I'd like you to design a spray coater and developer cluster for 200 mm wafers, with its own control rack. It's for sensor fabs whose wafers have deep etched pits that spun-on resist won't cover. An operator loads cassettes and the machine does the rest: prime, coat, clean the rim, bake and cool, or after exposure bake, develop and bake again. I want 25 wafers an hour, coating or developing, not both at once. With handling, a coat or a develop takes four minutes, a bake three (developed wafers get two), and priming and each cooling two. Every wafer is cooled twice. Spin speeds go to 5,000 rpm and bakes to 180 °C. Trials must also run on 80 ml of a costly resist.

Wafers are SEMI M1, 0.725 mm thick. Cassettes are open SEMI E1: 25 slots at 6.35 mm, 219 deep, 233 wide, 203 high, 3 kg full. People carry them with the wafers on edge and want to put them down 0.85 to 1.1 m above the floor. The machine gets 1.6 m front to back and 1.8 m across, hoses aside. Machine and rack must stay under 2.2 m high and, together and dry, under 900 kg. It stands under a filter ceiling. You get 400 V three-phase at 16 A, air at 6 to 10 bar, nitrogen, vacuum, water and exhaust. Solvent and developer waste must never meet, and a leaking container has to stay inside. Opening up to change a cassette must make the machine safe without the bakes going cold or a chuck letting go of its wafer.

We'll build 20 a year. It's a premium machine, sold on results and uptime. We're a machining and sheet-metal shop: no money for moulds or casting patterns, and our tumbler only takes pieces up to 300 mm, so anything longer is deburred by hand.

**Design reasoning**

**How many stations, and where**

The times set the counts. One coater gives 15 wafers an hour, so I need two, which give 30. The same holds for developers. Developing needs 50 bakes an hour, and a plate does 20, so three hot plates, plus one for priming. Two coolings a wafer at two minutes each ask for two cool plates. With two cassettes, that makes twelve places.

A ring round one robot has no travelling axis. A straight track could also fit, but it adds a long slide and a drive among the wafers. Twelve places side by side, at the 390 mm spacing that bowls and nozzle arms want, need a radius of 753 mm and a ring 1.82 m across. That is too big. So I stack the plates: four hot ones in one tower, two cool ones in another, at a pitch of 122 mm. Eight stations remain, at 45° steps, with bowls and plates on a radius of 510 mm. Two 304 mm developer bowls then stand 86 mm apart. Coaters and their solvent take one side, developers the other, so the two wastes never share a tray, a can or a drain.

**Reaching in and turning round**

The arm has three links of 100, 200 and 100 mm, tied by belts on 34- and 17-tooth pulleys, so one motor moves the fork along a radius. Two links of 200 mm would do the same with one elbow fewer, but the elbow would sweep 233 mm and pass the cassette shield, 277 mm out, by 44 mm. Drawn back for turning, three links sweep 172 mm and leave 105 mm. I pay for the extra elbow. With the fork blocked, the first belt takes 7.8 N m / 27 mm = 290 N at rated torque, hence 15 mm belts with aramid cord. At the motor's peak of 28 N m it would take 1040 N, so the drive's torque limit must be set from the belt's permitted pull before release.

The fork is 2 mm stainless sheet with 0.4 mm pads. Between two wafers that leaves 6.35 − 0.725 − 2.4 = 3.2 mm to share above and below. The lift has 410 mm of travel: the highest wafer sits on its raised pins at 1379 mm, and the fork reaches 1388 mm.

Cassettes arrive with the wafers on edge and must stand with them flat. The operator lays one on a lowered plate, 964 mm above the floor, and tips it upright onto its station.

**Spinning without rocking**

The spin motors are rated for 6000 rpm. A wafer weighs 0.053 kg. If it sat 2.5 mm off centre, it would pull 0.053 × 0.0025 × 628² = 52 N. A separate aligner would cost a station, so each plate has a coned pocket instead. It catches a wafer up to 2.5 mm off and leaves 0.3 mm of play, which brings the pull down to 6 N plus whatever the robot adds.

The chuck rises 85 mm to meet the fork, 14 mm above the tallest splash ring. I don't want the lift's slim rods to carry unbalance, so the spindle carrier is a channel with legs, and the cylinder has 5 mm of stroke to spare to pull them onto the module plate. At 6 bar a 25 mm bore less its 12 mm rod pulls 227 N. It acts 30 mm inside the legs' nearer end, so it resists 6.8 N m. The wafer, 192 mm above the plate, asks 1.2 N m when centred and 10 N m when 2.5 mm off. Centring is not optional.

Coater chucks are anodised 6061. Developer attacks aluminium, so the developers' chucks are PEEK.

**Mist, heat and leaks**

An air-atomising nozzle needs a strong jet, which blows resist back out of the pits. I use an ultrasonic one: a titanium horn at 60 kHz, with nitrogen only to steer the mist. Half a wave in titanium is 5000 / (2 × 60,000) = 42 mm, and horn with back mass measures 42.5 mm. The piezo rings, where sound is slower, and the horn's step shift the resonance, so the final length is still to be worked out and tuned. Drops come out near 20 µm (0.34 × (8πσ/ρf²)^⅓, with 0.03 N/m and 950 kg/m³). Bottles feed two dosing pumps. Trial lots come from a syringe with a 34 mm bore and 110 mm of stroke, which is 100 ml. One further arm, between the coaters, cleans the rims of both.

A hot plate is a 210 × 15 mm aluminium disc over an 800 W heater. Holding 180 °C takes roughly 0.079 m² × 15 W/m²K × 160 K = 190 W. Heating 1.4 kg from cold takes over four minutes, so an open gate must not cut the heaters. A request to open it stops the arms, pumps and generators and trips the safe stops of robot and spin drives, and the locks open a second later. Only a stop button drops the heater contactors. The vacuum valves stay where they are without current, so the chucks keep their wafers.

The cans and bottles inside the machine stand in trays made by a 40 mm kerb welded to the floor. Each holds about 19 litres empty and 15 with its vessels standing in it, and the largest vessel holds 10. Solvent waste from bowls and parking cups goes through antistatic hoses to an earthed steel can, developer through a tank to the building's drain. Clean air enters by an opening in the roof and leaves through the perforated deck.

**Twenty a year, without moulds**

The base is slotted aluminium profile, 45 mm wide, sawn and bolted through into its own cores. A welded steel frame would need machining after welding. The hood is 40 mm profile with closed slots, which hold less dirt. The machine's sheet skins are 1.5 mm stainless, laser-cut, and bent where they need flanges, with corners relieved so that these fold freely. Most are longer than 300 mm, so their edges are brushed by hand.

Sixty steel bowls a year don't pay for a drawing die. Spinning needs only a former, and asks for round shapes with generous radii. One coater has a turned polypropylene bowl instead. Splash rings are polypropylene turned from thick tube, and module plates, wafer plates, arm links and carriers are milled or turned 6061. Motors, gears, rails, cylinders, valves, pumps, locks and switchgear are bought, and the rack takes standard 19-inch panels.

Assembly runs from the inside out. The lower frame and floor come first, then the robot body while the top is open, then the upper ring. Rear services, rack and media follow, then module plates and deck, the robot's arm, spinners, nozzle arms, stacks and cassette stations. Towers, hood, syringe unit, doors and panels close it.

**Against the brief**

- **Output:** every kind of station allows 30 an hour. At 25, with six transfers a wafer, the robot has 24 s for each. Its moves add up to about 9 s before ramps and handovers. To be tested.
- **Speed:** the motors are rated for 6000 rpm against 5000. Smooth running with a wafer on is to be tested.
- **Bakes:** 180 °C is met on power, with about 190 W needed of 800. Evenness is to be tested.
- **Trial lots:** the syringe takes the 80 ml, but about 28 ml of it stays in the 4.2 m of line to the farther nozzle. Whether the other 52 ml is enough for a trial is to be tested.
- **Space:** met. The machine is 1.44 m deep with its rear fittings, of 1.6 allowed, and 1.62 m wide over the handles, of 1.8. The rack is the tallest piece at 2.0 m, of 2.2.
- **Mass:** estimated at 750 kg with the rack, to be weighed.
- **Supply:** met at rated loads. The heaviest phase carries two heaters and a spin drive, 3 × 3.5 = 10.5 A of the 16.
- **Loading height:** met, 964 mm, between 850 and 1100.
- **Waste and leaks:** the wastes stay apart. Each tray has room for any one vessel inside the machine, but both 10-litre vessels of a side leaking at once would overflow its tray. Missed for the bottle that refills the syringe and the one that must catch the pumps' purge: they stand behind the machine and have no tray. Both must move into the coaters' tray before release, which the model doesn't have yet. Still to be worked out are places there that a hand can reach, and the runs of the refill line and both purge lines among the other hoses.
- **Cassette change:** the circuit keeps heat and vacuum on. Stopping a chuck within the second is to be tested.
- **Results and uptime:** not shown. The resist's cover in the pits must be proved on etched wafers, and the lives of belts, bearings, hoses and seals worked out.
- **Cost:** not costed.

Two weak spots are my own doing and stay open. The spray nozzles swing on a radius of 250 mm about axes that stand 242 mm from the chucks' centres, so each passes 8 mm beside the wafer's centre, and the film there must be proved on etched wafers. If it fails, the nozzles must sit 8 mm further in on their rods, and their parking cups must move with them. The tilt plate hangs on two 2 N m friction hinges. A 3 kg cassette 120 mm out, with the plate itself, asks 3.8 N m of their 4. It holds at the hinges' nominal torque, but tolerance or wear can use up that margin, so stronger hinges must go in before release, and they need an endurance test. Before release the lowered plate must also get a fixed stop, which the model still lacks, so that a slipping hinge can't drop the cassette on someone's hands. Still to be worked out are its shape and its fastening, between the hinges and behind the shut gate. If it meets the plate 44 mm past the hinge pins, it must carry 3.8 N m / 44 mm = 86 N without the hinges' friction.

design.py (build123d, millimetres) builds the pieces and their assembly, and ends with product, the parts list, where each made piece names the folder of its shop programs. Its other words: bodies: what moves as one, the first standing still; joins: how the copies of a body hold; joints: a tree, each at 0 in the pose drawn; stops: copies that meet at the end of a range; couples: gears, screws, belts and cables; cables: drawn only; order: each copy with the way it comes from, and how far; show: about six seconds of the product at work; yearly: how many are made in a year; spec: the ratings, loads, sizes and flows of such a product; drives: what moves each axis; tools: tool points with their payload; harnesses: wires and cables with their ends, holds and runs, cut to length. Part 1 of 11:

FILE: design.py
"""Wafer spray coater and developer cluster for 200 mm wafers, with its control rack.

+x is the cassette front, -x the service rear, -y the coater side, +y the developer side.
"""
import math
from collections import defaultdict, namedtuple
from contextlib import contextmanager

from build123d import *


# ---------------------------------------------------------------- sizes

# Main sizes
HALF_X, HALF_Y = 635, 760  # outer faces of the hood
DECK, DECK_T = 780, 2
TOP = 1845
HOOD_BAR, BASE_BAR = 40, 45  # profile widths
LINE_X, LINE_Y = HALF_X - HOOD_BAR / 2, HALF_Y - HOOD_BAR / 2  # middle lines of both frames
IN_X, IN_Y = HALF_X - HOOD_BAR, HALF_Y - HOOD_BAR
LINTEL = TOP - HOOD_BAR
SHEET, PANE = 1.5, 5
SLOT_W, SLOT_LIP, SLOT_DEEP, CORE = 10, 4.5, 12, 6.8

# Base frame
HALF_BAR = BASE_BAR / 2
BASE_X, BASE_Y = LINE_X + HALF_BAR, LINE_Y + HALF_BAR
BAY_X, BAY_Y = LINE_X - HALF_BAR, LINE_Y - HALF_BAR
SILL = 45
FLOOR = SILL + 2 * BASE_BAR
BASE_TOP = DECK - DECK_T
BAY_TOP = BASE_TOP - 2 * BASE_BAR
LOW_SLOT, HIGH_SLOT = SILL + HALF_BAR, BASE_TOP - HALF_BAR
BEAM_Y, STACK_BEAM_X = 137, -480
MODULE_BEAMS_X, MODULE_SCREWS_Y = (-350, 60, 558), ((326, 688), (688,), (326, 688))
FLOOR_T, MODULE_T = 2, 10
BAY_FLOOR = FLOOR + FLOOR_T
MODULE = BAY_TOP + BASE_BAR + MODULE_T  # top of the module plates
FOOT_X = 500
PERF_D, PERF_PITCH, VENT_D, VENT_PITCH = 8, 16, 26, 34

# Lower skin
TRAY_DEEP, SIDE_SEAM, SIDE_END = 20, 22, 648
SIDE_LOW, SIDE_HIGH = 50, 774
HANGER_T, HOOK_LIP, PANEL_SHOULDER = 16, 9, (8, 33)
LOW_DOOR_Y, LOW_DOOR_Z, LOW_DOOR_DEEP = (4, 707), (50, 680), 16
LOW_FACE = BASE_X + 20
LOW_PIVOT, LOW_HINGES_Z = (LOW_FACE - 7, 700), (190, 540)
LATCH_Y, LATCH_Z, LATCH_PIVOT = 93, 565, 36
LATCH_GRIP, LATCH_SQUARE = 65.5, 7
HEADER_Y, HEADER_LONG = 467, 444
HEADER_T, LOW_SENSOR_AT, LOW_SENSOR_GAP = 2.5, (260, 655), 1
REAR_SEAM, REAR_HOLES = -15, [(-3, 148), (-3, 420), (-3, 681), (-30, 160), (-508, 160), (-508, 568)]
COLLECTORS_Y, COLLECTOR_Z, COLLECTOR_D, COLLECTOR_DEEP, INLET_D = (-225, -401), 604, 160, 46, 32
INLETS = [(0, 0), (-33, -33), (33, -33), (-33, 33), (33, 33)]
THROTTLE_D, INLET_SPIGOT, INLET_TAP_Z = 10, 22, -22
STUB_D, STUB_Z = 90, 377
DAMPERS = [(651, STUB_Z), (511, STUB_Z), (371, STUB_Z), (231, STUB_Z), (91, 465)]
KEYPADS, KEYPAD = [(-106, 406), (-411, 406)], (124, 86)
GENERATORS, GENERATOR = [(-374, 199), (-418, 199)], (42, 86)
COUPLING_AT = (497, 625)
DAMPER_SOCKET, KEYPAD_SOCKETS = 110, ((8, 0), (8, -28))
EARTH_BOSS = 16
CONDUIT_D, CONDUIT_BEND, CONDUIT_X, CONDUIT_Z, CONDUITS_Y = 42, 130, -575, 175, [130 + 45 * k for k in range(10)]

# Hood
POST_FOOT = 14
POST_Z = DECK + POST_FOOT
SIDE_POST_X, MID_POST_X = -355, 122
ROOF_T, ROOF_WINDOW = 10, (550, 1060)
PANE_GAP = 0.5
PANE_OUT = HALF_Y + PANE_GAP + PANE
DOOR_LOW, DOOR_HIGH, DOOR_SPLIT = 785, 1842, 1243
HINGE_OFF, HINGE_OUT = 16, 11  # pin from the leaf's screw, and from the frame's face
HINGES_Z, SPLIT_HINGES_Z = (883, 1325, 1765), ((866, 1138), (1312, 1765))
HANDLE_PITCH, HANDLE_D, HANDLE_HIGH, HANDLE_Z = 112, 10, 38, 1307
SIDE_SCREWS_Z, KEYHOLES_Z = (835, 1106, 1545, 1825), (888, 1320, 1762)
MULLION_Y, MULLION = 354, 30
FRONT = HALF_X + 15
FRONT_DOOR_Y, FRONT_DOOR_Z, FRONT_RIM = (372, 714), (783, 1802), 25
FRONT_PIVOT, FRONT_HINGES_Z = (FRONT - 7, 707), (1000, 1585)
GATE_Y, GATE_TOP, GATE_X, TRANSOM_X, TRANSOM_Y = (-360, 366), 1460, 647, 638, 350
MULLION_FACE = GATE_X - PANE / 2
MULLION_BEVEL, GATE_GRIP_Y = 7, 335  # the bevel lets a cassette swing past
GATE_LEAF_T, GATE_KNUCKLE_D, GATE_HINGE_LONG, GATE_SWING = 1.5, 8, 640, 120
GATE_PIVOT = (MULLION_FACE + 4.5, GATE_KNUCKLE_D / 2 - GATE_LEAF_T - MULLION_Y - MULLION / 2)
GATE_LOCK_AT, GATE_LOCK_LONG, GATE_KEY_D, GATE_SENSOR_LONG, GATE_MAGNET_D = (MULLION_Y + 3, 1420), 62, 8, 46, 12
STOP_BODY_D, STOP_BODY_LONG, LOOM_AT, LOOM_HOLE, BEACON_LOOM_AT = 19, 24, (-388, 706), 14, (577, 738)
STOPS_AT, SHROUD_D = [(608, 880), (-LINE_Y, 1058)], 98
STOP_HOLE, STOP_NUT_T, STOP_NUT_ROOM = 22.5, 4, 32  # IEC 60947-5-1 panel hole; room for the ring nut and its tube spanner
SENSOR_Y, SENSOR_H, ACTUATOR_T = 515, 30, 8
DOOR_SWITCH_Z, DOOR_SWITCH_PEG, DOOR_SWITCH_LONG = 1187, 17, 90
BEACON_AT = (558, 685, 1555)

# Corner towers
TOWER_X, TOWER_Y, TOWER_W = (-628, -400), 614, 208
TOWER_TOP, TOWER_EAVE, TOWER_RIDGE, TOWER_SCREW = 1502, 1448, -604, (94, 1492)
TOWER_LIP = 16
TOWER_PLATE_X, SPIN_DRIVE_AT, BOARD_AT = -433, (-55, 1070), (45, 1080)
BOARD_SIZE, BOARD_T, BOARD_HOLES, BOARD_RIM = (100, 160), 1.6, (45, 52), 9  # a Eurocard
FANS_Z, FAN_PITCH, GAUGES_Z = (1308, 1421), 82.5, (1369, 1239)

# Stations, in frames whose x points away from the robot's axis
ROBOT_X, STATION_R = 125, 510
CASSETTE_ANGLES, STACK_ANGLES = (-22.5, 22.5), (-157.5, 157.5)
BOWL_ANGLES = {"coater 1": -67.5, "coater 2": -112.5, "developer 1": 67.5, "developer 2": 112.5}
WAFER_D = 200  # SEMI M1

# Thermal stacks
STACK_PLAN = [(385, 118), (400, 133), (575, 133), (750, 66)]
STACK_TOP, STACK_SEAM, STACK_WALL, STACK_BASE = 1435, 425, 112, DECK + 10
STACK_TAB_R, STACK_TAB = 413, 12
SLOTS_Z, SLOT_SIZE = [1009 + 122 * k for k in range(4)], (206, 20)
PLATE_D, PLATE_T, PAD_T, SHELF_T, PLATE_DROP = 210, 15, 12, 8, 10
PIN_D, PIN_LIFT, PIN_PROUD, PIN_LIFTER_X, PIN_CORD, PIN_RECESS = 3, 22, 14, 140, 1.5, (5.5, 2)
PINS = [(32, 0), (-16, 28), (-16, -28)]
RAISE_PORT_Z, LOWER_PORT_Z = -14, -46  # in the side of a pin or lid cylinder
WALL_R, WALL_HALF, SHELF_GROOVE, STACK_DUCT_R, STACK_VENT_R, STACK_VENT_Z = 490, 85, 3, 710, 580, 890
CHANNEL_R, CHANNEL_W, CHANNEL_DEEP, COOLANT_Y, COOLANT_Z = 65, 12, 11, 45, -9
COOLANT_X, SPOT_FACE_D = 91, 12  # the water fittings seal on spot faces
PRIME_LID_T, PRIME_BOSS_D, PRIME_TOP, PRIME_SEAL, LID_YOKE_X, LID_YOKE_TOP = 14, 72, 29, (210, 2), (162, 178), 43
PRIME_PORTS, PRIME_PORT_R, PRIME_PORT_Z = (-90, 90, 0), 34, 21.5  # vapour, vacuum and purge, each in a flat of the boss
POCKET_D, POCKET_MOUTH, POCKET_DEEP, LEDGE_D, PROXIMITY, PRIME_D = WAFER_D + 0.6, WAFER_D + 5, 3, WAFER_D - 4, 0.1, 220
CLAMP_T, CLAMP_FOOT_D, HEATER_SCREW_R, PLATE_SCREW_R = 5, 7.5, 70, 90
SHELF_Z, SHELF_TAIL = -PLATE_T - PAD_T, PIN_LIFTER_X + 18
SHELF_CLIP_AT, SHELF_CLIP_D = (SHELF_TAIL - 5, -42), 13
CARRIER_Z = SHELF_Z - SHELF_T - PIN_LIFT - 7

# Cassette stations
CASSETTE_R, CASSETTE_HALF, CASSETTE_GAP, CASSETTE_TOP, CASSETTE_T = (282, 468), 112, 72, 990, 12
CASSETTE_ROOM = 222  # from shield to tilt plate, for a SEMI E1 cassette 219 deep, 233 wide and 203 high; table and plate stand out for it
TILT_FACE, TILT_T, TILT_LEAF_T = CASSETTE_R[0] + CASSETTE_ROOM, 14, 6
TABLE_END, TILT_AT, TILT_HINGE_Y = TILT_FACE - 20, (TILT_FACE - 8, 972), 52
SHIELD_TOP = 1212
H_BAR_R, H_BAR_SLOT, CASSETTE_SENSOR_R, SENSOR_LEAD_Y = TILT_FACE - 108, (7, 150, 2), 312, 45
CASSETTE_GUIDES = [(302, -90), (314, -66), (314, 66), (302, 90)]
SPARE_GUIDE_HOLES = [(345, 56), (345, 88), (365, 50), (365, 60), (382, 56), (382, 68)]  # for smaller cassettes

# Spinners
PEDESTAL_D, PEDESTAL_T, SEAT_Z, SEAT_T, SEAT_D, BOWL_D, MOUTH_D, PIPE_LONG = 250, 2, 867, 3, 292, 298, 215, 170
WHITE_BOWL_D, WHITE_FLOOR, WHITE_SEAM = 276, 8, 915
RETAINER_W, RETAINER_HIGH, RETAINER_TURN = 10, 22, 10
PEDESTAL_FOOT_T, NOTCH_W, NOTCH_TOP = 6, 10, SEAT_Z + SHEET + 4
DRAIN_AT, EXHAUST_AT, DRAIN_D, EXHAUST_D, WEIR_Z = (70, -62), (-70, -62), 16, 40, 882
BOWL_PIPES, PIPE_FIT, PIPE_CORD, PIPE_RECESS = ((DRAIN_D, DRAIN_AT), (EXHAUST_D, EXHAUST_AT)), 0.2, 2, 3
PIPE_WALL, PIPE_LEAD, PIPE_TOP_LEAD, PIPE_LEAD_ANGLE = 1.5, 2, 1, 20  # lead-ins to ISO 3601-2
CHUCK_Z, CHUCK_D, CHUCK_LIFT, LIFTER_Y, SPIN_Z = 935, 80, 85, 62, 760
COLLAR_D, COLLAR_Z, LIFT_SWITCH_X = 100, 905, 43
CHUCK_STROKE, CARRIER_HALF, CARRIER_TAIL, CARRIER_LEG = CHUCK_LIFT + 5, 46, 92, 10  # the stroke to spare pulls the carrier down on its legs
BALANCE_D, BALANCE_HOLES = 6, [polar(18, 35), polar(18, -35)]
MOTOR_NOSE, SPINDLE_D, SPINDLE_NOSE, CHUCK_HUB, CHUCK_SCREW_Z, SHRINK_FIT = 19, 25, 14, 50, 909, 0.04
CHUCK_SEAL, CHUCK_SEAL_D, CHUCK_SEAL_Z = (10, 1.5), 12.5, 921  # on a step, so that the ring passes the set screw's hole untouched
LID_Z = {"coater 1": 979, "coater 2": 949}
LID_TURN = {"coater 1": -6, "coater 2": 6}
LID_HEADING, LID_SLANT, LID_AWAY = {"coater 1": 140, "coater 2": 90}, {"coater 1": 18, "coater 2": 12}, 380  # lifted off aslant, past the syringe unit
LID_D, LID_HIGH, LID_PORT, STRAP_R = 257, 30, (-18, -12), 164
LID_POST_R, LID_POST_W, LID_POST_DROP, LID_SENSOR_DROP, LID_SENSOR_LONG = 152, {"coater 1": 28, "coater 2": 18}, 17, 7.5, 46

# Arms, in frames on the swing axis whose y points past the column
ARM_REACH, ARM_ROD_D, ARM_POST_D = 250, 12, 38
HEAD_Z, HEAD_T, HEAD_HALF, GUSSET_T = 1028, 23, 51, 10
SLIDE_Y, SLIDE_LOW = (36, 45), 863
COLUMN_Y, COLUMN_HALF, COLUMN_Z, COLUMN_KEY = (69, 91), 35, (MODULE, 1030), 2  # cap and motor shelf are let in by the key
CAP_PLAY = 0.2  # of the column in the cap's groove
LIFT_COVER_HOLES = (850, 895, 970)
ARM_RAIL_X, ARM_SCREW_Y, YOKE_Z, ARM_MOTOR_Z = -14, 118, 935, 877
ARM_LEAD = 1  # the screw locks itself
ARM_LIFT, ARM_SWITCH_AT = (-20, 50), (18, 100)
SPRAY_ROD_Z, DEVELOP_ROD_Z = 1096, 1134
CUP_D, CUP_HIGH, NOZZLE_D, NEEDLE_D = 64, 130, 44, 5.52
NEEDLE_BORE, NEEDLE_TIP = 0.5, -62
HORN_TOP, PIEZO_Z, HORN_NODE, HORN_STEP, HORN_TIP = -62, (-76, -69.5), -83, -88, -105  # under the nozzle's top; half a wave at 60 kHz
FEED_D, FEED_PROUD, STUD_D, STUD_PITCH, BACK_MASS_T = 3, 14, 8, 0.75, 7
LINE_D, LINES_X = 8, (-22, -11, 0, 11, 22)
PORT_THREAD, PORT_DEEP = (8, 1), 6  # for sealed tube fittings with round bodies 10 across
NOZZLE_PORT_R, SMA_THREAD = 13.5, (6.35, 0.706)  # nitrogen at -x; at +x a sealed screw-in SMA socket, 1/4-36 UNS
Arm = namedtuple("Arm", "x y facing lift swing sweep cup")  # as it stands: unit, lifted by, swung by; its sweep; its cup's rim
ARMS = {
    "spray arm 1": Arm(516, -614, 0, 0, 11, (0, 68), 982),
    "spray arm 2": Arm(-266, -614, 0, 35, -2, (-77, 0), 1005),
    "develop arm 1": Arm(516, 614, 180, -17, 0, (-75, 0), 975),
    "develop arm 2": Arm(-266, 614, 180, -17, 0, (0, 75), 975),
    "edge arm": Arm(ROBOT_X, -614, 0, -95, 0, (-45, 45), 945),
}
EDGE_LIFT, EDGE_LIFTER_Y = 75, 40
EDGE_LIFTER_TOP = MODULE + EDGE_LIFT + 36

# Robot: three links of one, two and one lengths keep the fork on a radius
LINK, LINK_W, LINK_H, LINK_GAP = 100, 66, 35, 2  # the centres of stock belts 330 and 485
LINK_LID, LINK_ROOF, SUN_TOP, AXLE_TOP = 2, 27, 18, 31
ROBOT_HEADING, ROBOT_FOLD, ROBOT_REACH = -22.5, 110, (-76, 8)
TURRET_Z, TURRET_D, ROBOT_COLUMN_D = 858, 140, 130
LINKS_Z = [TURRET_Z + LINK_GAP + k * (LINK_H + LINK_GAP) for k in range(4)]
BELT_PITCH, BELT_T, BELT_W, BELT_Z, TEETH_Z, PULLEY_FLANGE_Z = 5, 1.14, 15, 3.3, 3.2, 19  # HTD 5M
GROOVE_R, GROOVE_DEEP = 1.65, 2.15  # HTD 5M
BIG_TEETH, SMALL_TEETH, IDLER_D, IDLER_OFF = 34, 17, 10, 14  # an idler stands near each belt's small pulley
COVER_SCREWS = {"Shoulder": [(77, -4.5), (77, 4.5)], "Long": [(93, 0), (107, 0)], "Short": [(43, 0), (57, 0)]}  # the shoulder's lie outside the turret
BIG_PULLEY, SMALL_PULLEY = (round(teeth * BELT_PITCH / math.pi - BELT_T, 2) for teeth in (BIG_TEETH, SMALL_TEETH))
SLEEVE_D, HUB_SCREW_Z, HUB_SHOULDER = 26, LINK_ROOF - 4.5, 12.5  # shoulders bear on the bearings' inner rings
FORK_REACH, FORK_T, FORK_PAD_T, FORK_Z = 190, 2, 0.4, 5  # under 2.5 with its pads, for the 6.35 pitch of a SEMI E1 cassette
FORK_TOP = LINKS_Z[3] + FORK_Z + FORK_T
FORK_PADS = [(135, 0), (204, 54), (204, -54)]
ROBOT_LIFT, BALL_LEAD, BALL_AT = 410, 5, (-40, -85)
SPINE_X, ROBOT_HALF, ROBOT_Z = (-135, -120), 112, (BAY_FLOOR + 15, 760)
CARRIAGE_Z, ROBOT_RAIL_Y, LIFT_MOTOR_Z, TURN_MOTOR_LONG = 332, 40, 270, 150
TURN_HUB_D, TURN_HUB, TURN_BORE, TURN_BEARING_Z = 56, 16, 18, TURRET_Z - 34
ROBOT_SWITCH_AT, LOW_BUFFER_AT, TOP_BUFFER_AT = (-85, -102), (-85, -80), (-85, 0)
SEAT_FIT, FLAT = 0.02, 0.5  # bearing seats are N7; set screws bear on flats
HOME_SWITCH_LONG, TURN_LEAD_AT = 70, (-22, 0)
RAIL_H, GUIDE_H = 15, 24  # size 15 profile rail

# Syringe unit
UNIT_X, UNIT_Y, UNIT_Z = (150, 587), (-700, -620, -585), (1244, 1360, 1453, 1795)
SYRINGE_X, SYRINGE_Y, SYRINGE_D, SYRINGE_Z = 510, -672, 38, (1425, 1555)
SPARE_SYRINGES_X, SYRINGE_STROKE, SYRINGE_FILL = (207, 299, 391), 110, 45  # 100 ml, and how full it stands
HOLDER_Z, CARRIAGE_AT, JOG_BUTTONS = (1412, 1534), 1636, [(532, 1312), (532, 1289)]
SYRINGE_OFF = SYRINGE_Y - UNIT_Y[1]
SYRINGE_SLIDE_Z, PUSHER_Z = (1440, 1732), (SYRINGE_Z[1] + SYRINGE_FILL + 6, 1712)
SPARE_KNOBS_X, KNOB_OUT, STRAP_T = (252, 270, 312, 344, 432), SYRINGE_D / 2 - SYRINGE_OFF, 6
PLUNGER_AT, FINGER_HOLE, COVER_LOOM_AT = (570, -688), 20, (560, 1300)
PANEL_SEAM_X, PANEL_SEAM_Z, SEAT_SEAM_W, SEAT_SEAM_Z = (200, 556), 1750, 55, 1509
COVER_SEAM_X, COVER_SEAM_Z, HATCH_X, HATCH_Z, SEAM_LAND = (300, 555), 1380, (476, 578), (1283, 1343), 7
SPARE_SEAT, SPARE_NOTCH, SPARE_HOLES = (40, 14, 12), 8, 13
REFILL_VALVE_AT = (240, -654)
SEAT_HALF, SEAT_MOUTH, SEAT_RIB, SEAT_WEB, SEAT_HOOK_T, FLANGE_PLAY = 22.5, 17.5, -36, -32.5, 5, 0.1

# Media bay, the same on both sides
TRAY_X, TRAY_Y, TRAY_HIGH, KERB_T, KERB_R = (-330, 580), (175, 710), 40, 3, 12
SPOUT_Z, HOUSE_DRAIN_AT, LEAK_SENSOR_AT = 130, (-362, 230), (240, 660)
MEDIA_X, MEDIA_Y, MEDIA_W, MEDIA_TOP, MEDIA_T = 10, 590, 540, 500, 2.5
TERMINAL_Z, TERMINAL_SIZE, TERMINAL_PITCH = 270, (280, 70, 60), 16
BLOCK_Z, BLOCK_H, BLOCK_T, VALVE_PITCH, GALLERY_Z, VALVE_SEAT_Z, OUTLET_PITCH = 450, 60, 50, 50, 20, 30, 12
CAN_AT, CAN_D, CAN_HIGH, WASTE_AT, WASTE_SIZE = (445, 580), 230, 290, (450, 310), (220, 200, 270)
PUMPS_X, PUMP_Z, BOTTLES_X, BOTTLE_Y, BUBBLER_AT = (-165, -230), 440, (-183, -280), 655, (-260, -260)
BUBBLER_INLET, CHECK_LONG, CHECK_THREAD = (-27, 0, 168), 30, 5
SERVICE_MODULES, SERVICE_SCREWS, DUMP_VALVE_Y, FILTER_THREAD = (-50, 0, 50), (-85, 118), 89, 28
WASTE_INLETS = [(-60, -50), (-60, 0), (-60, 50), (20, -25), (20, 45)]

# Hoses and cables
Stock = namedtuple("Stock", "kind d")
AIR_BAR = 6  # the service unit regulates a supply of 6 to 10 bar
AIR, PILOT, VACUUM, NITROGEN = Stock("blue PU hose 6x4", 6), Stock("blue PU hose 4x2.5", 4), Stock("black PU hose 6x4", 6), Stock("white PU hose 6x4", 6)
MAINS = {"vacuum": Stock("black PU hose 8x6", 8), "air": Stock("blue PU hose 8x6", 8), "nitrogen": Stock("white PU hose 8x6", 8)}
RESIST, SOLVENT, LIQUID = Stock("white PFA hose 4x3", 4), Stock("white PFA hose 6x4", 6), Stock("white PFA hose 8x6", LINE_D)
DOSE, GUARD_TUBES = Stock("white PFA hose 3x2", 3), ((-570, (-730, -277, 538)), (-558, (-722, -432, 699)), (-546, (-690, -298, 700)))
COOLANT, WASTE, DUCT_D = Stock("green PU hose 6x4", 6), Stock("white PFA hose 19x16", DRAIN_D + 3), EXHAUST_D + 4
SOLVENT_WASTE = Stock("black antistatic PFA hose 19x16", WASTE.d)
ARM_CABLE, SERVO_CABLE, BRAKE_CABLE = Stock("6x0.25 screened robot cable", 5.8), Stock("8x0.5 screened robot cable", 8), Stock("10x0.5 screened cable", 8.8)
SWING_CABLE, MOTOR_CABLE, ENCODER_CABLE = Stock("9x0.25 screened robot cable", 6.6), Stock("4x0.5 screened robot cable", 6.2), Stock("4x0.14 screened twisted-pair robot cable", 4.4)
TORSION_CABLE, PUMP_CABLE, SYRINGE_CABLE = Stock("8x0.14 screened robot cable", 5), Stock("8x0.25 cable", 6), Stock("14x0.25 cable", 7.4)
SENSOR_CABLE, PAIR_CABLE, STEPPER_CABLE, COAX = Stock("3x0.14 cable", 3.5), Stock("2x0.14 cable", 3.2), Stock("8x0.25 cable", 6), Stock("white coax", 4)
SUPPLY_CABLE, DRIVE_CABLE, AXIS_CABLE, HEATER_CABLE = Stock("5x2.5 cable", 10.6), Stock("3x1.5 cable", 7.1), Stock("2x1.5 cable", 6.9), Stock("red 3x0.75 silicone cable", 5.7)
DROP_CABLE, BUS_CABLE, PT100_CABLE = Stock("violet 4x0.34 screened twisted-pair cable", 5.6), Stock("violet 3x0.25 screened twisted-pair cable", 4.8), Stock("white 4x0.14 screened PTFE cable", 4.1)
SERIAL_CABLE, USB_CABLE, GAUGE_HOSE, EXHAUST = Stock("grey RS-232 cable", 5), Stock("USB cable", 4), Stock("white PU hose 6x4", 6), Stock(f"grey PP spiral hose {DUCT_D}x{EXHAUST_D}", DUCT_D)
LOCK_CABLE, SIGNAL_CABLE = Stock("grey 6x0.34 cable", 5.8), Stock("grey 4x0.14 cable", 3.9)
HALT_CABLE, LOCK_AMPS = Stock("yellow 3x0.25 screened cable", 4.6), {"Interlock switch": 0.35, "Door sensor": 0.25, "Door switch": 0.25, "Gate lock": 0.25}
MAINS_COLOURS, LOOM_D = ("brown", "blue", "green-yellow"), 9
CORE_COLOURS = ("white", "brown", "green", "yellow", "grey", "pink", "blue", "red", "black", "violet", "grey-pink", "red-blue", "white-green", "brown-green")  # DIN 47100
SPRAY_WRAP_D, EDGE_WRAP_D, SYRINGE_LINE_AT = 13.5, 7.5, (8, -95)
UPPER, LOWER = 1, -1  # rows of the valve terminal, whose stations are counted from the rear
STATIONS, STATION_PITCH, SOCKET_ROW = 20, 12, 22
SUPPLY_STATION = {"vacuum": 0, "air": 3, "nitrogen": 14}  # each zone begins with its supply plate; every other station has one job
VACUUM_STATION = {"2": 1, "1": 2}
PIN_STATION, PRIMER_STATION, EDGE_STATION, CHUCK_STATION = 4, 8, 11, {"2": 10, "1": 13}  # the hot stack's pins take 4 to 7, the cool stack's 4 and 5
PILOT_STATIONS = {-1: (9, 12), 1: (12, 9, 7, 6)}
BUBBLER_STATION, PURGE_STATION, ARM_STATION, CAN_STATION = 15, 16, {"2": 17, "1": 18}, 19
TIES_X, TIES_Z, TIE_PITCH = (-220, -110, 10, 130, 240), (521, 547, 573), 26
LANES_X, CABLE_BEND = {3: -500, 4: -474, 6: -518, 7: -446, 8: -420, 9: -394}, 55  # where each conduit's cables cross the bay's floor
WASH_LINE_AT, SYRINGE_GLANDS, REAR_SLOT, CAP_SOCKET_X, GAUGE_TAP_Y = (280, -632), ((172, -638), (464, -638)), (-580, -536, 677, 691), 23.5, 34
SWITCH_TAP_AT = (-14, 33)
# Nets pin by pin; {} is the number of a stage on the axis board
SERVO_PINS = ("MA{}", "MB{}", "+3V3", "GND", "A{}", "B{}", "+24V", "GND", "HOME{}", "GND")
SYRINGE_PINS = ("MA6", "MB6", "MA7", "MB7", "FULL", "EMPTY", "GND", "GND", "JOG_UP", "GND", "JOG_DOWN", "GND", "+24V", "VALVE")
BRUSHLESS_PINS, BRAKE_PINS, SENSOR_PINS = ("U", "V", "W", "PE", "+5V", "0V", "DATA+", "DATA-"), ("BRAKE+", "BRAKE-"), ("+24V", "0V", "HOME")
PUMP_PINS = ("A+", "A-", "B+", "B-", "PURGE+", "PURGE-", "SELECT+", "SELECT-")
DROP_PINS = ("+24V_{}", "GND", "CANH", "CANL")  # {} is a node of the bus, which has a fuse of its own
NODES = {-1: ("SPIN1", "VALVES1", "PUMP1", "PUMP2", "SONIC1", "SONIC2"), 1: ("SPIN2", "VALVES2")}
DAMPER_PINS, PT100_PINS = ("+24V_AUX", "GND", "DAMPER{}"), ("FORCE{}", "SENSE{}", "RETURN{}", "SINK{}")
BEACON_PINS, CONTROL_PINS = ("+24V_AUX", "GREEN", "AMBER", "RED"), ("+24V_AUX", "HEAT1", "HEAT2", "HEAT3", "HEAT4", "SAFE", "UNLOCK", "GND")
STOP_PINS, HALT_PINS = ("A0", "A", "B0", "B"), ("{}_RUN_A", "{}_RUN_B", "GND")  # a drive runs only while both of its channels have 24 V
# Free lengths from each end or hold to the next, unless the way is straight
CUTS = {
    "rack": [69, 64, 110, 105, 110, 105, 100, 80, 100, 120, 85, 120, 115, 64, 95, 100, 115, 95, 100, 115, 95, 90, 105, 95, 95, 74, 205, 320, 85, 85, 85, 85, 85, 350, 145, 505, 535, 405, 195, 140, 140],
    "supply": [265, 330], "rack earth": [50], "machine earth": [155, 1430], "robot data": [355], "keyboard": [255], "computer bus": [285, 595],
    "robot lift": [500, 460, 3520, 225, 270, 275], "robot turn": [535, 720, 3280, 480], "robot reach": [450, 530, 800, 3320, 475], "vacuum inlet": [155],
    "coater vacuum main": [825], "developer vacuum main": [810], "air inlet": [185], "coater air main": [845], "developer air main": [830], "nitrogen inlet": [235],
    "coater nitrogen main": [945], "developer nitrogen main": [930], "pilot 1": [145], "pilot 2": [145], "pilot 3": [150], "pilot 4": [145], "pilot 5": [145], "pilot 6": [150],
    "coater 2 exhaust switch": [840], "house drain": [895], "rinse water": [495], "resist bottle 1": [85], "purge 1": [610], "pump 1": [810], "resist bottle 2": [105],
    "purge 2": [565], "pump 2": [450], "coater 1 chuck air": [550], "coater 1 chuck switch": [555], "coater 1 vacuum": [735], "drain 1": [350], "coater 2 chuck air": [455],
    "coater 2 chuck switch": [410], "coater 2 vacuum": [500], "drain 2": [595], "developer 1 chuck air": [550], "developer 1 chuck switch": [490], "developer 1 vacuum": [700],
    "drain 3": [430], "developer 2 chuck air": [455], "developer 2 chuck switch": [435], "developer 2 vacuum": [465], "drain 4": [835], "spray arm 1 piezo": [70],
    "drain 5": [290], "spray arm 1": [60, 75, 61, 405, 780, 490, 370, 475, 545], "spray arm 2 piezo": [70], "drain 6": [815],
    "spray arm 2": [60, 75, 61, 405, 735, 205, 420, 625], "drain 7": [265], "develop arm 1": [795, 205, 215, 305, 320, 350], "drain 8": [815],
    "develop arm 2": [730, 205, 195, 125, 120, 455], "drain 9": [485], "edge lift air": [560], "edge lift switch": [550], "edge arm": [405, 670],
    "hot stack air": [125, 915, 100, 100, 100, 230, 135, 265], "hot stack switches": [120, 125, 130, 135, 880, 100, 100, 100, 230], "bubbler gas": [645], "ejector air": [905],
    "primer": [540, 255, 905, 525, 350, 410, 345], "heaters": [155, 2120, 490, 495, 160, 165, 165, 280], "plate sensors": [160, 2825, 450, 510, 140, 140, 140, 265],
    "cool stack air": [1005, 100, 230], "cool stack switches": [120, 125, 865, 110, 230], "cooling water 1": [1045, 620], "cooling water 2": [1075, 625],
    "cooling water 3": [1105, 665], "cooling water 4": [1135, 695], "float 1": [70, 530], "cassette sensor 1": [70, 790, 270], "leak sensor 1": [150], "float 2": [70, 630],
    "cassette sensor 2": [70, 790, 270], "leak sensor 2": [150], "lid sensors": [205, 470, 320, 340], "exhaust 1": [995], "exhaust 2": [515], "exhaust 3": [1150],
    "exhaust 4": [785], "exhaust 5": [735], "exhaust 6": [435], "coater 1 motor": [100, 130, 540, 495], "coater 2 motor": [105, 130, 555, 340],
    "coater arm motors": [525, 225, 740, 245, 355, 67, 90, 270, 520, 295, 245, 67, 90, 350, 410], "syringe feed": [106, 920],
    "coater tower power": [155, 1765, 495, 280, 185, 220, 345, 250, 245], "coater tower bus": [210], "coater bus": [175, 2725, 320, 250, 500, 280, 250, 195, 240, 495],
    "fan 1": [215, 975], "gauge 1": [340, 400, 120], "fan 2": [100, 990], "gauge 2": [240, 390, 110], "developer 1 motor": [100, 130, 535, 495],
    "developer 2 motor": [105, 130, 550, 340], "developer arm motors": [530, 225, 800, 245, 355, 67, 90, 270, 715, 295, 245, 67, 90],
    "developer tower power": [155, 1625, 425, 185, 220, 255, 245], "developer tower bus": [210], "developer bus": [175, 2565, 205, 580, 585, 135, 125, 140, 140, 330],
    "fan 3": [100, 975], "gauge 3": [340, 600], "syringe unit": [120, 440, 150, 95, 320, 195, 160, 160], "syringe refill": [1025, 210], "syringe outlet": [565],
    "syringe line 1": [215, 565, 455, 305], "syringe line 2": [790, 775], "coater safety": [130, 2080, 255, 285, 173, 204, 210, 175, 90, 230, 415, 150, 205, 145, 250, 230, 240],
    "developer safety": [135, 2215, 225, 285, 173, 204, 210, 175, 95, 230, 205, 265, 175, 235, 175, 290, 250, 245, 250, 230, 240], "back earth": [390], "coater can liquid": [250],
    "coater can gas": [345], "developer can liquid": [200], "developer can gas": [335], "coater 1 exhaust switch": [950], "developer 2 exhaust switch": [545],
    "developer 1 exhaust switch": [610], "stacks exhaust switch": [805],
    **{f"develop arm {arm} line {k}": [145.2, 111.2] for arm in (1, 2) for k in range(1, 6)},
}

# Rack, in a frame under its middle; IEC 60297 panels
RACK_AT, RACK_W, RACK_D, RACK_H, RACK_T, PLINTH = (-1070, 1250), 600, 800, 2000, 2, 100
RACK_PLATE_Y, RACK_PLATE_T, RACK_PLATE_Z, CONDUIT_INSIDE = 230, 2.5, (200, 1090), 25
CONDUITS_X = [-1535 + y for y in CONDUITS_Y]  # where they turn toward the rack
RACK_U, PANEL_W, PANEL_HOLES, PANEL_T, RACK_RIM = 44.45, 482.6, 465, 3, 28
RACK_FACE, RACK_FIRST, CONTROLLER_AT = -RACK_D / 2 + 60, 1940, (85, 4)
RACK_BUTTONS_Y, RACK_STOP_Z, RACK_RESET_Z = RACK_FACE + 100, 1300, 1190
BACK_SCREW_X, BACK_SCREWS_Z, BACK_SLOT = RACK_W / 2 - 15, (PLINTH + 300, RACK_H - 300), (3.6, 5.6)
RACK_PANELS = [("Blank panel 3U", 3), ("Blank panel 3U", 3), ("Controller panel", 5), ("Blank panel 1U", 1), ("Computer", 6),
               ("Computer's fan tray", 1), ("Blank panel 1U", 1), ("Keyboard drawer", 1)]
RACK_LAST = RACK_FIRST - RACK_U * sum(units for _, units in RACK_PANELS)

# Switchgear, in a frame on the mounting plate as seen from behind: u to the right, v up, w out of the plate
DIN_W, DIN_H, DIN_T, DIN_BARB = 35, 7.5, 1, 0.6  # top-hat rail, IEC 60715
RAILS_V, RAILS_U, TERMINAL_RAIL_U = (400, 660, 920), (-220, 270), (-285, 75)
TRUNKS_V, TRUNK_W, TRUNK_H, TRUNK_WALL, TRUNK_PITCH, TRUNK_SLOT, SPINE_U = (520, 790, 1040), 40, 60, 1.5, 25, 13, -250
TRUNK_U, WIRES_W = (SPINE_U + TRUNK_W / 2, 265), 32
Gear = namedtuple("Gear", "wide tiers rows")  # tiers (half height, depth) from the rail outward; rows (ways, pitch) of terminals in their top and bottom faces
POLE, MODULAR, TERMINAL_TIERS, CLAMP_DEEP = 18, ((42, 44), (22.5, 64)), ((24, 32), (12, 42)), 14  # DIN 43880
GEAR = {
    "Supply terminals": Gear(64, TERMINAL_TIERS, [(6, 8.2)]), "Field terminals": Gear(72, TERMINAL_TIERS, [(12, 5.2)]),
    "Isolator": Gear(4 * POLE, MODULAR, [(4, POLE)]), "Residual current breaker": Gear(4 * POLE, MODULAR, [(4, POLE)]),
    "Control breaker": Gear(POLE, MODULAR, [(1, POLE)]), "Heater breaker": Gear(2 * POLE, MODULAR, [(2, POLE)]), "Drive breaker": Gear(3 * POLE, MODULAR, [(3, POLE)]),
    "Contactor": Gear(45, ((39, 38), (28, 62), (16, 84)), [(3, 12), (6, 7)]), "Heater relay": Gear(90, ((50, 38), (38, 62), (26, 70)), [(4, POLE), (5, 5)]),
    "Power supply": Gear(85, ((62, 44), (50, 125)), [(4, 7.5)]), "Fuse block": Gear(60, ((36, 34), (24, 50)), [(8, 6.2)]),
    "Safety controller": Gear(112, ((50, 44), (38, 72), (26, 112)), [(20, 5), (10, 5)]),
}
GEAR_AT = {  # kind, u and rail
    "X1": ("Supply terminals", SPINE_U, 0), "X2": ("Field terminals", -175, 0), "X3": ("Field terminals", -100, 0), "A1": ("Safety controller", 0, 0),
    "K1": ("Contactor", -175, 1), "K2": ("Contactor", -100, 1), "V1": ("Heater relay", 0, 1), "G1": ("Power supply", 125, 1), "X4": ("Fuse block", 225, 1),
    "Q1": ("Isolator", -175, 2), "F0": ("Residual current breaker", -100, 2), "F1": ("Control breaker", -25, 2), "F2": ("Drive breaker", 25, 2), "F3": ("Heater breaker", 75, 2),
}
ISOLATOR_AT, ISOLATOR_D, ISOLATOR_FACE = (GEAR_AT["Q1"][1], RAILS_V[2]), 64, RACK_D / 2 + SHEET - RACK_PLATE_Y - RACK_PLATE_T - DIN_H
PROCESS_BOARD_AT, EARTH_STUD_AT, GLAND_W, GLAND_HOLE, FIELD_TIES_V = (175, 390), (-215, 480), 26, 20.3, 225
BACK_STUD_AT = (-160, 480)
# Where each conduit's cables reach the plate
CONDUIT_U = {3: 229, 4: 187, 5: 139, 6: 45, 7: -25, 8: -100, 9: -158, 10: -192}
# The rack's wires: net, size, amps, and the terminals that it runs between. ^ is a unit's top row, _ its bottom row, * its control row.
LINE, NEUTRAL, EARTH, LOAD, LOAD_NEUTRAL, LOAD_EARTH = (f"{size} mm2 {colour}" for size in (2.5, 1.5) for colour in ("black", "blue", "green-yellow"))
PLUS, MINUS, CONTROL, SIGNAL = "1.5 mm2 red", "1.5 mm2 white", "0.75 mm2 violet", "0.5 mm2 violet"
RACK_WIRES = [
    *[(f"L{k}{stage}", LINE, 10.5, f"{start}{k}", f"{end}{k}") for k in (1, 2, 3)
      for stage, start, end in (("", "X1^", "Q1_"), (" isolated", "Q1^", "F0^"), (" protected", "F0_", "K1^"), (" past K1", "K1_", "K2_"), (" switched", "K2^", "F2_"))],
    ("N", NEUTRAL, 7, "X1^4", "Q1_4"), ("N isolated", NEUTRAL, 7, "Q1^4", "F0^4"), ("N protected", NEUTRAL, 7, "F0_4", "X2^6"), ("N protected", NEUTRAL, 7, "X2^9", "X3^2"),
    ("PE", EARTH, 0, "X1^5", "X2^7"), ("PE", EARTH, 0, "X2^10", "X3^3"),
    # Power supply and computer stay on after a stop
    ("L3 protected", LINE, 3.6, "F0_3", "F1_1"), ("CONTROL_L", LOAD, 2.3, "F1^1", "G1_1"), ("CONTROL_L", LOAD, 1.3, "F1^1", "PC.1"),
    *[("N protected", LOAD_NEUTRAL, 2.3, *pair) for pair in (("X3^5", "G1_2"), ("X3^8", "PC.2"), ("X3^11", "RC.2"))],
    *[("PE", LOAD_EARTH, 0, *pair) for pair in (("X3^6", "G1_4"), ("X3^9", "PC.3"), ("X3^12", "RC.3"))],
    # Spin drives, robot controller and heaters
    ("SPIN1_L", LOAD, 3.5, "F2^1", "X2^8"), ("SPIN2_L", LOAD, 3.5, "F2^2", "X2^1"), ("ROBOT_L", LOAD, 2.2, "F2^3", "RC.1"),
    *[(f"L{k} switched", LINE, 7, f"F2_{k}", f"F3_{k}") for k in (1, 2)],
    *[(f"HEATERS_L{k}", LOAD, 7, f"F3^{k}", f"V1^{2 * k - 1}") for k in (1, 2)], *[(f"HEATERS_L{k}", LOAD, 3.5, f"F3^{k}", f"V1^{2 * k}") for k in (1, 2)],
    *[(f"HEATER{k}_L", LOAD, 3.5, f"V1_{k}", f"X3^{3 * k - 2}") for k in range(1, 5)],
    # 24 V, earthed at the supply; the axis boards' passes both contactors and the safety controller
    ("+24V", "4 mm2 red", 18.3, "G1^1", "X4^1"), ("GND", "4 mm2 white", 18.3, "G1^3", "X4^5"), ("GND>PE", LOAD_EARTH, 0, "X4_8", "X2^3"),
    ("SUPPLY", PLUS, 7.2, "X4_4", "J1.1"), ("GND", MINUS, 7.2, "X4_5", "J1.2"),
    # Valve terminals, pumps and generators are fed through the safety controller's undelayed contacts
    ("+24V", PLUS, 5.7, "J1.3", "A1^16"), ("SWITCHED", PLUS, 5.7, "A1^17", "J1.4"),
    ("+24V_AXES", PLUS, 8, "X4_2", "K1*5"), ("+24V_AXES past K1", PLUS, 8, "K1*6", "K2*5"),
    ("+24V_AXES past K2", PLUS, 8, "K2*6", "A1^19"),
    *[("+24V_AXES switched", PLUS, 4, "A1^20", f"X2^{k}") for k in (4, 11)], *[("GND", MINUS, 4, "X4_6", f"X2^{k}") for k in (5, 12)],
    # Safety controller: its supply, both coils, and the loop through the mirror contacts
    ("+24V_SAFETY", "0.75 mm2 red", 3.1, "X4_3", "A1^6"), ("GND", "0.75 mm2 white", 3.1, "X4_7", "A1^7"), ("GND", "0.75 mm2 white", 0.4, "X4^6", "K2*2", "K1*2"),
    ("COIL1", CONTROL, 0.2, "A1^8", "K1*1"), ("COIL2", CONTROL, 0.2, "A1^9", "K2*1"),
    ("MIRROR1", CONTROL, 0.01, "A1^10", "K1*3"), ("MIRROR2", CONTROL, 0.01, "K1*4", "K2*3"), ("MIRROR3", CONTROL, 0.01, "K2*4", "A1^11"),
    # The rack's stop button, the reset without which no output comes back on, and both channels of the robot controller's safe stop
    *[(f"STOP3{net}", SIGNAL, 0.02, f"A1*{k}", f"S1.{k}") for k, net in enumerate(STOP_PINS, 1)],
    *[(net, SIGNAL, 0.02, f"A1*{k + 4}", f"S2.{k}") for k, net in enumerate(("RESET0", "RESET"), 1)],
    *[(net.format("ROBOT"), SIGNAL, 0.02, f"A1*{k + 6}", f"RS.{k}") for k, net in enumerate(HALT_PINS, 1)],
    *[(net, SIGNAL, 0.05, f"J3.{k}", f"V1*{k}" if k < 6 else f"A1^{k + 7}") for k, net in enumerate(CONTROL_PINS, 1)],
]

# Screws: head diameter and height by kind and size; clearance holes; stock lengths
HEADS = {
    "ISO4762": {3: (5.5, 3), 4: (7, 4), 5: (8.5, 5), 6: (10, 6), 8: (13, 8)},
    "ISO7380": {3: (5.7, 1.65), 4: (7.6, 2.2), 5: (9.5, 2.75), 6: (10.5, 3.3), 8: (14, 4.4)},
    "ISO7045": {6: (12, 4.6)},
}
CAP, BUTTON, PAN, GRUB = "ISO4762", "ISO7380", "ISO7045", "ISO4026"
SCREW_NAMES = {CAP: "Cap screw", BUTTON: "Button screw", PAN: "Pan screw", GRUB: "Set screw"}
PITCH = {3: 0.5, 4: 0.7, 5: 0.8, 6: 1, 8: 1.25, 10: 1.5, 12: 1.75}
RUN_OUT = 2  # pitches of thread beyond a screw's tip, and of drilled hole beyond the thread

CLEAR = {3: 3.4, 4: 4.5, 5: 5.5, 6: 6.6, 8: 9}
COUNTERBORE = {3: 6.5, 4: 8, 5: 10, 6: 11, 8: 15}
LENGTHS = (4, 5, 6, 8, 10, 12, 16, 20, 25, 30, 35, 40, 45, 50, 55, 60, 65, 70, 80, 90, 100)

# Materials and finishes
POLISHED = {"material": "stainless steel 304", "finish": "polished stainless steel"}
WETTED = {"material": "stainless steel 316L", "finish": "polished stainless steel"}
EXTRUDED = {"material": "aluminium 6063-T6", "finish": "anodised aluminium"}
ALLOY = {"material": "aluminium 6061-T6", "finish": "anodised aluminium"}
BLACK_ALLOY = {"material": "aluminium 6061-T6", "finish": "black anodised aluminium"}
ALLOY_SHEET = {"material": "aluminium 5052-H32", "finish": "anodised aluminium"}
GALVANISED = {"material": "galvanised steel DX51D", "finish": "zinc steel"}
PAINTED = {"material": "steel DC01", "finish": "light grey paint"}
GLAZING = {"material": "PC ESD", "finish": "clear"}
WHITE_PP = {"material": "PP", "finish": "white plastic"}
WHITE_PTFE = {"material": "PTFE", "finish": "white plastic"}
WHITE_POM = {"material": "acetal (POM)", "finish": "white plastic"}

UP, DOWN, AHEAD, BACK, LEFT, RIGHT = (0, 0, 1), (0, 0, -1), (1, 0, 0), (-1, 0, 0), (0, -1, 0), (0, 1, 0)
SIDES = (-1, 1)
CUT = Mode.SUBTRACT

# ---------------------------------------------------------------- features

PIECES = {}
SCREW_HOLES = defaultdict(list)  # by piece, in its own coordinates; filled where the screws are placed
TIE_SLOTS = defaultdict(list)  # likewise, filled where cables are tied
ScrewHole = namedtuple("ScrewHole", "at along d depth kind pitch")  # kind: clear, counterbore or tap


def made(name, stuff, **more):
    """Lists the function below as a made piece."""
    PIECES[name] = {"folder": name.lower().replace(" ", "_"), **stuff, **more}
    return lambda function: function


def bought(name, sold_as, finish=None, grams=None, **more):
    """Lists the function below as a bought piece."""
    PIECES[name] = {key: value for key, value in {"bought": sold_as, "finish": finish, "grams": grams, **more}.items() if value}
    return lambda function: function


def across(axis, at=0):
    """The sketch plane square to an axis: it has (y, z) for x, (x, z) for y and (x, y) for z."""
    return {"x": Plane.YZ.offset(at), "y": Plane.XZ.offset(-at), "z": Plane.XY.offset(at)}[axis]


def contour(corners):
    """A closed wire through corners (u, v) or (u, v, radius)."""
    points, edges, ends = [Vector(*c[:2]) for c in corners], [], []
    for k, corner in enumerate(corners):
        here = points[k]
        if len(corner) < 3 or not corner[2]:
            ends.append((here, None, here))
            continue
        back, on = (points[k - 1] - here).normalized(), (points[(k + 1) % len(points)] - here).normalized()
        half = math.acos(back.dot(on)) / 2
        leg, crown = corner[2] / math.tan(half), corner[2] / math.sin(half) - corner[2]
        ends.append((here + back * leg, here + (back + on).normalized() * crown, here + on * leg))
    for k, (start, crown, end) in enumerate(ends):
        if (start - ends[k - 1][2]).length > 1e-6:
            edges.append(Edge.make_line(ends[k - 1][2], start))
        if crown is not None:
            edges.append(Edge.make_three_point_arc(start, crown, end))
    return Wire(edges)


def oblong(u0, u1, v0, v1, r=0):
    return [(u0, v0, r), (u1, v0, r), (u1, v1, r), (u0, v1, r)]


def about(u, v, w, h, r=0):
    return oblong(u - w / 2, u + w / 2, v - h / 2, v + h / 2, r)


def both_sides(half):
    """Corners on +v, followed by their mirror images."""
    return [*half, *[(c[0], -c[1], *c[2:]) for c in reversed(half)]]


def grid(us, vs):
    return [(u, v) for u in us for v in vs]


def polar(r, angle):
    return r * math.cos(math.radians(angle)), r * math.sin(math.radians(angle))


def circle_of(count, r, start=0):
    return [polar(r, start + 360 * k / count) for k in range(count)]


def prism(axis, start, end, *outlines, mode=Mode.ADD):
    """Sketches outlines and extrudes them along an axis."""
    with BuildSketch(across(axis, start)) as sketch:
        for corners in outlines:
            face = Face(contour(corners))
            add(face if face.normal_at().Z > 0 else -face)
    extrude(sketch.sketch, end - start, dir={"x": AHEAD, "y": RIGHT, "z": UP}[axis], mode=mode)


def block(x0, x1, y0, y1, z0, z1, r=0, mode=Mode.ADD):
    prism("z", z0, z1, oblong(x0, x1, y0, y1, r), mode=mode)


def rounds(axis, start, end, d, places=((0, 0),), mode=Mode.ADD):
    """Sketches circles and extrudes them along an axis."""
    with BuildSketch(across(axis, start)) as sketch:
        with Locations(*places):
            Circle(d / 2)
    extrude(sketch.sketch, end - start, dir={"x": AHEAD, "y": RIGHT, "z": UP}[axis], mode=mode)


def bores(axis, start, end, d, places=((0, 0),)):
    rounds(axis, start, end, d, places, CUT)


def turned(profile, mode=Mode.ADD):
    """Revolves corners (diameter, z) or (diameter, z, radius) about z."""
    with BuildSketch(Plane.XZ) as sketch:
        add(Face(contour([(c[0] / 2, *c[1:]) for c in profile])))
    revolve(sketch.sketch, Axis.Z, mode=mode)


def wall(line, t, r=None):
    """The section of sheet that lies to the left of a line, bent with inside radius r."""
    r, points = r or t, [Vector(*p) for p in line]
    ways = [(b - a).normalized() for a, b in zip(points, points[1:])]
    near, far = [], []
    for point, a, b in zip(points, [ways[0], *ways], [*ways, ways[-1]]):
        turn = a.cross(b).Z
        other = point + Vector(-a.Y - b.Y, a.X + b.X) * (t / (1 + a.dot(b)))
        radii = (0, 0) if abs(turn) < 1e-9 else (r + t, r) if turn > 0 else (r, r + t)
        near.append((point.X, point.Y, radii[0]))
        far.append((other.X, other.Y, radii[1]))
    return near + far[::-1]


def folded(axis, start, end, line, t=SHEET):
    prism(axis, start, end, wall(line, t))


def spun(line, t=SHEET, r=4):
    """Revolves sheet that follows a line of (diameter, z)."""
    turned([(2 * u, v, radius) for u, v, radius in wall([(d / 2, z) for d, z in line], t, r)])


def tray(w, h, deep, t=SHEET):
    """A panel with its face on z = 0 and four flanges toward +z, relieved at the corners."""
    for axis, span, length in (("y", w, h), ("x", h, w)):
        folded(axis, -length / 2 + 2.5 * t, length / 2 - 2.5 * t, [(-span / 2, deep), (-span / 2, 0), (span / 2, 0), (span / 2, deep)], t)


def bent(d, points, r, bore=0):
    """Sweeps a rod or tube through points, with bends of radius r."""
    with BuildLine() as path:
        FilletPolyline(*points, radius=r)
    with BuildSketch(Plane(points[0], z_dir=Vector(points[1]) - Vector(points[0]))) as section:
        Circle(d / 2)
        if bore:
            Circle(bore / 2, mode=CUT)
    sweep(section.sketch, path.wire())


def tap_drill(hole):
    """Diameter and depth of the hole that a thread is cut in."""
    return round(hole.d - hole.pitch + 0.01, 1), hole.depth + RUN_OUT * hole.pitch


def screw_holes(name):
    """Drills, counterbores and taps a piece for the screws that go through or into it."""
    sizes = [(h, h.d, h.depth) for h in SCREW_HOLES[name]]
    sizes += [(h, *tap_drill(h)) for h in SCREW_HOLES[name] if h.kind == "tap" and "folder" in PIECES[name]]
    if sizes:
        add([Solid.make_cylinder(d / 2, depth, Plane(h.at, z_dir=h.along)) for h, d, depth in sizes], mode=CUT)


def tie_slots(name):
    """Cuts the slots in a sheet that its cable ties pass through."""
    with Locations(*TIE_SLOTS[name]):
        Box(8, 3, 6, mode=CUT)


def base_section(cells):
    """Slot-10 profile, one or two cells long in x."""
    centres = [((k - (cells - 1) / 2) * BASE_BAR, 0) for k in range(cells)]
    slot = both_sides([(HALF_BAR - deep, half) for deep, half in ((-1, SLOT_W / 2), (SLOT_LIP, SLOT_W / 2), (SLOT_LIP, 9), (7.5, 9), (SLOT_DEEP, 5))])
    with BuildSketch() as section:
        RectangleRounded(BASE_BAR * cells, BASE_BAR, 3)
        add([Pos(x, 0) * Rot(0, 0, angle) * Face(contour(slot)) for x, _ in centres for angle in (0, 90, 180, 270) if polar(1, angle)[0] * x > -1], mode=CUT)
        with Locations(*centres):
            Circle(CORE / 2, mode=CUT)
        with GridLocations(BASE_BAR * cells - 13, BASE_BAR - 13, 2, 2):
            Rectangle(8, 8, mode=CUT)
        if cells == 2:
            Rectangle(22, BASE_BAR - 7, mode=CUT)
    return section.sketch


def hood_section():
    """Clean-room profile: a shallow band marks each closed slot, over a web that takes threads."""
    with BuildSketch() as section:
        RectangleRounded(HOOD_BAR, HOOD_BAR, 3)
        Circle(CORE / 2, mode=CUT)
        with PolarLocations(HOOD_BAR / 2, 4):
            Rectangle(1, 8.4, mode=CUT)
        with GridLocations(23, 23, 2, 2):
            RectangleRounded(11, 11, 2, mode=CUT)
    return section.sketch


def profile(name, length, cells=1):
    with BuildPart() as part:
        extrude(hood_section() if name.startswith("Hood") else base_section(cells), length)
        screw_holes(name)
    return part.part


def flat(name, axis, start, end, corners):
    """A plain plate with its screw holes."""
    with BuildPart() as part:
        prism(axis, start, end, corners)
        screw_holes(name)
    return part.part


def sleeve(name, d, bore, start, end):
    """A plain round piece with its screw holes."""
    with BuildPart() as part:
        turned(oblong(bore, d, start, end))
        screw_holes(name)
    return part.part


# ---------------------------------------------------------------- standard parts


def make_screw(kind, d, length):
    with BuildPart() as part:
        tip = [(0, -length), (d - 1, -length), (d, 0.5 - length), (d, 0)]
        if kind == GRUB:
            turned([*tip, (0, 0)])
            high = 0
        else:
            head, high = HEADS[kind][d]
            turned([*tip, (head, 0), *([(head, high)] if kind == CAP else [(head, high * 0.3), (head * 0.6, high)]), (0, high)])
        with BuildSketch(Plane.XY.offset(high)):
            if kind == PAN:
                Rectangle(d, d / 5)
                Rectangle(d / 5, d)
            else:
                RegularPolygon(d * (0.4 if kind == CAP else 0.27), 6, major_radius=False)
        extrude(amount=-d * 0.35, mode=CUT)
    return part.part


BEARINGS = {"6800": (10, 19, 5), "6001": (12, 28, 8), "6014": (70, 110, 20)}


def make_bearing_ring(number, outer):
    bore, d, width = BEARINGS[number]
    race = bore + 0.32 * (d - bore)
    with BuildPart() as part:
        turned(oblong(race + 0.1, d, 0, width) if outer else oblong(bore, race, 0, width))
    return part.part


def make_o_ring(bore, cord):
    with BuildPart() as part:
        Torus((bore + cord) / 2, cord / 2)
    return part.part


def male_thread(d, pitch, start, end):
    """An outside thread on a piece's z axis."""
    return [{"male": True, "d": d, "pitch": pitch, "from": [0, 0, start], "to": [0, 0, end]}]


@bought("Home switch", "inductive proximity switch M8 x 1, range 3 on any metal, 24 V 0.3 W, M8 plug", "stainless steel", 18, threads=male_thread(8, 1, 0, -62))
def make_home_switch():
    """It senses above z = 0."""
    with BuildPart() as part:
        turned([(0, -HOME_SWITCH_LONG), (6.5, -HOME_SWITCH_LONG), (6.5, -62), (8, -62), (8, 0), (0, 0)])
    return part.part


def rail(name, length):
    """Size 15 profile rail along z, its foot on x = 0."""
    return flat(name, "z", 0, length, both_sides([(0, 7.5), (6, 7.5), (8, 5.5), (10, 5.5), (12, 7.5), (RAIL_H, 7.5)]))


@bought("Guide block", "profile rail guide size 15", "steel", 180)
def make_guide_block():
    with BuildPart() as part:
        block(4.5, GUIDE_H, -17, 17, -29, 29)
        prism("z", -29, 29, both_sides([(0, 7.55), (6, 7.55), (8, 5.55), (10, 5.55), (12, 7.55), (RAIL_H + 0.05, 7.55)]), mode=CUT)
        screw_holes("Guide block")
    return part.part


@bought("Bow handle", "stainless bow handle 10 x 112, tapped M5", "chrome", 105, material="stainless steel 304")
def make_bow_handle():
    half = HANDLE_PITCH / 2
    with BuildPart() as part:
        bent(HANDLE_D, [(-half, 0, 0), (-half, 0, HANDLE_HIGH), (half, 0, HANDLE_HIGH), (half, 0, 0)], 16)
        rounds("z", 0, 3, 15, grid((-half, half), [0]))
        screw_holes("Bow handle")
    return part.part


# ---------------------------------------------------------------- base frame and deck


@made("Upper side rail", EXTRUDED)
def make_upper_side_rail():
    return profile("Upper side rail", 2 * BASE_X, cells=2)


@made("Lower side rail", EXTRUDED)
def make_lower_side_rail():
    return profile("Lower side rail", 2 * BASE_X, cells=2)


@made("End rail", EXTRUDED)
def make_end_rail():
    return profile("End rail", 2 * BAY_Y, cells=2)
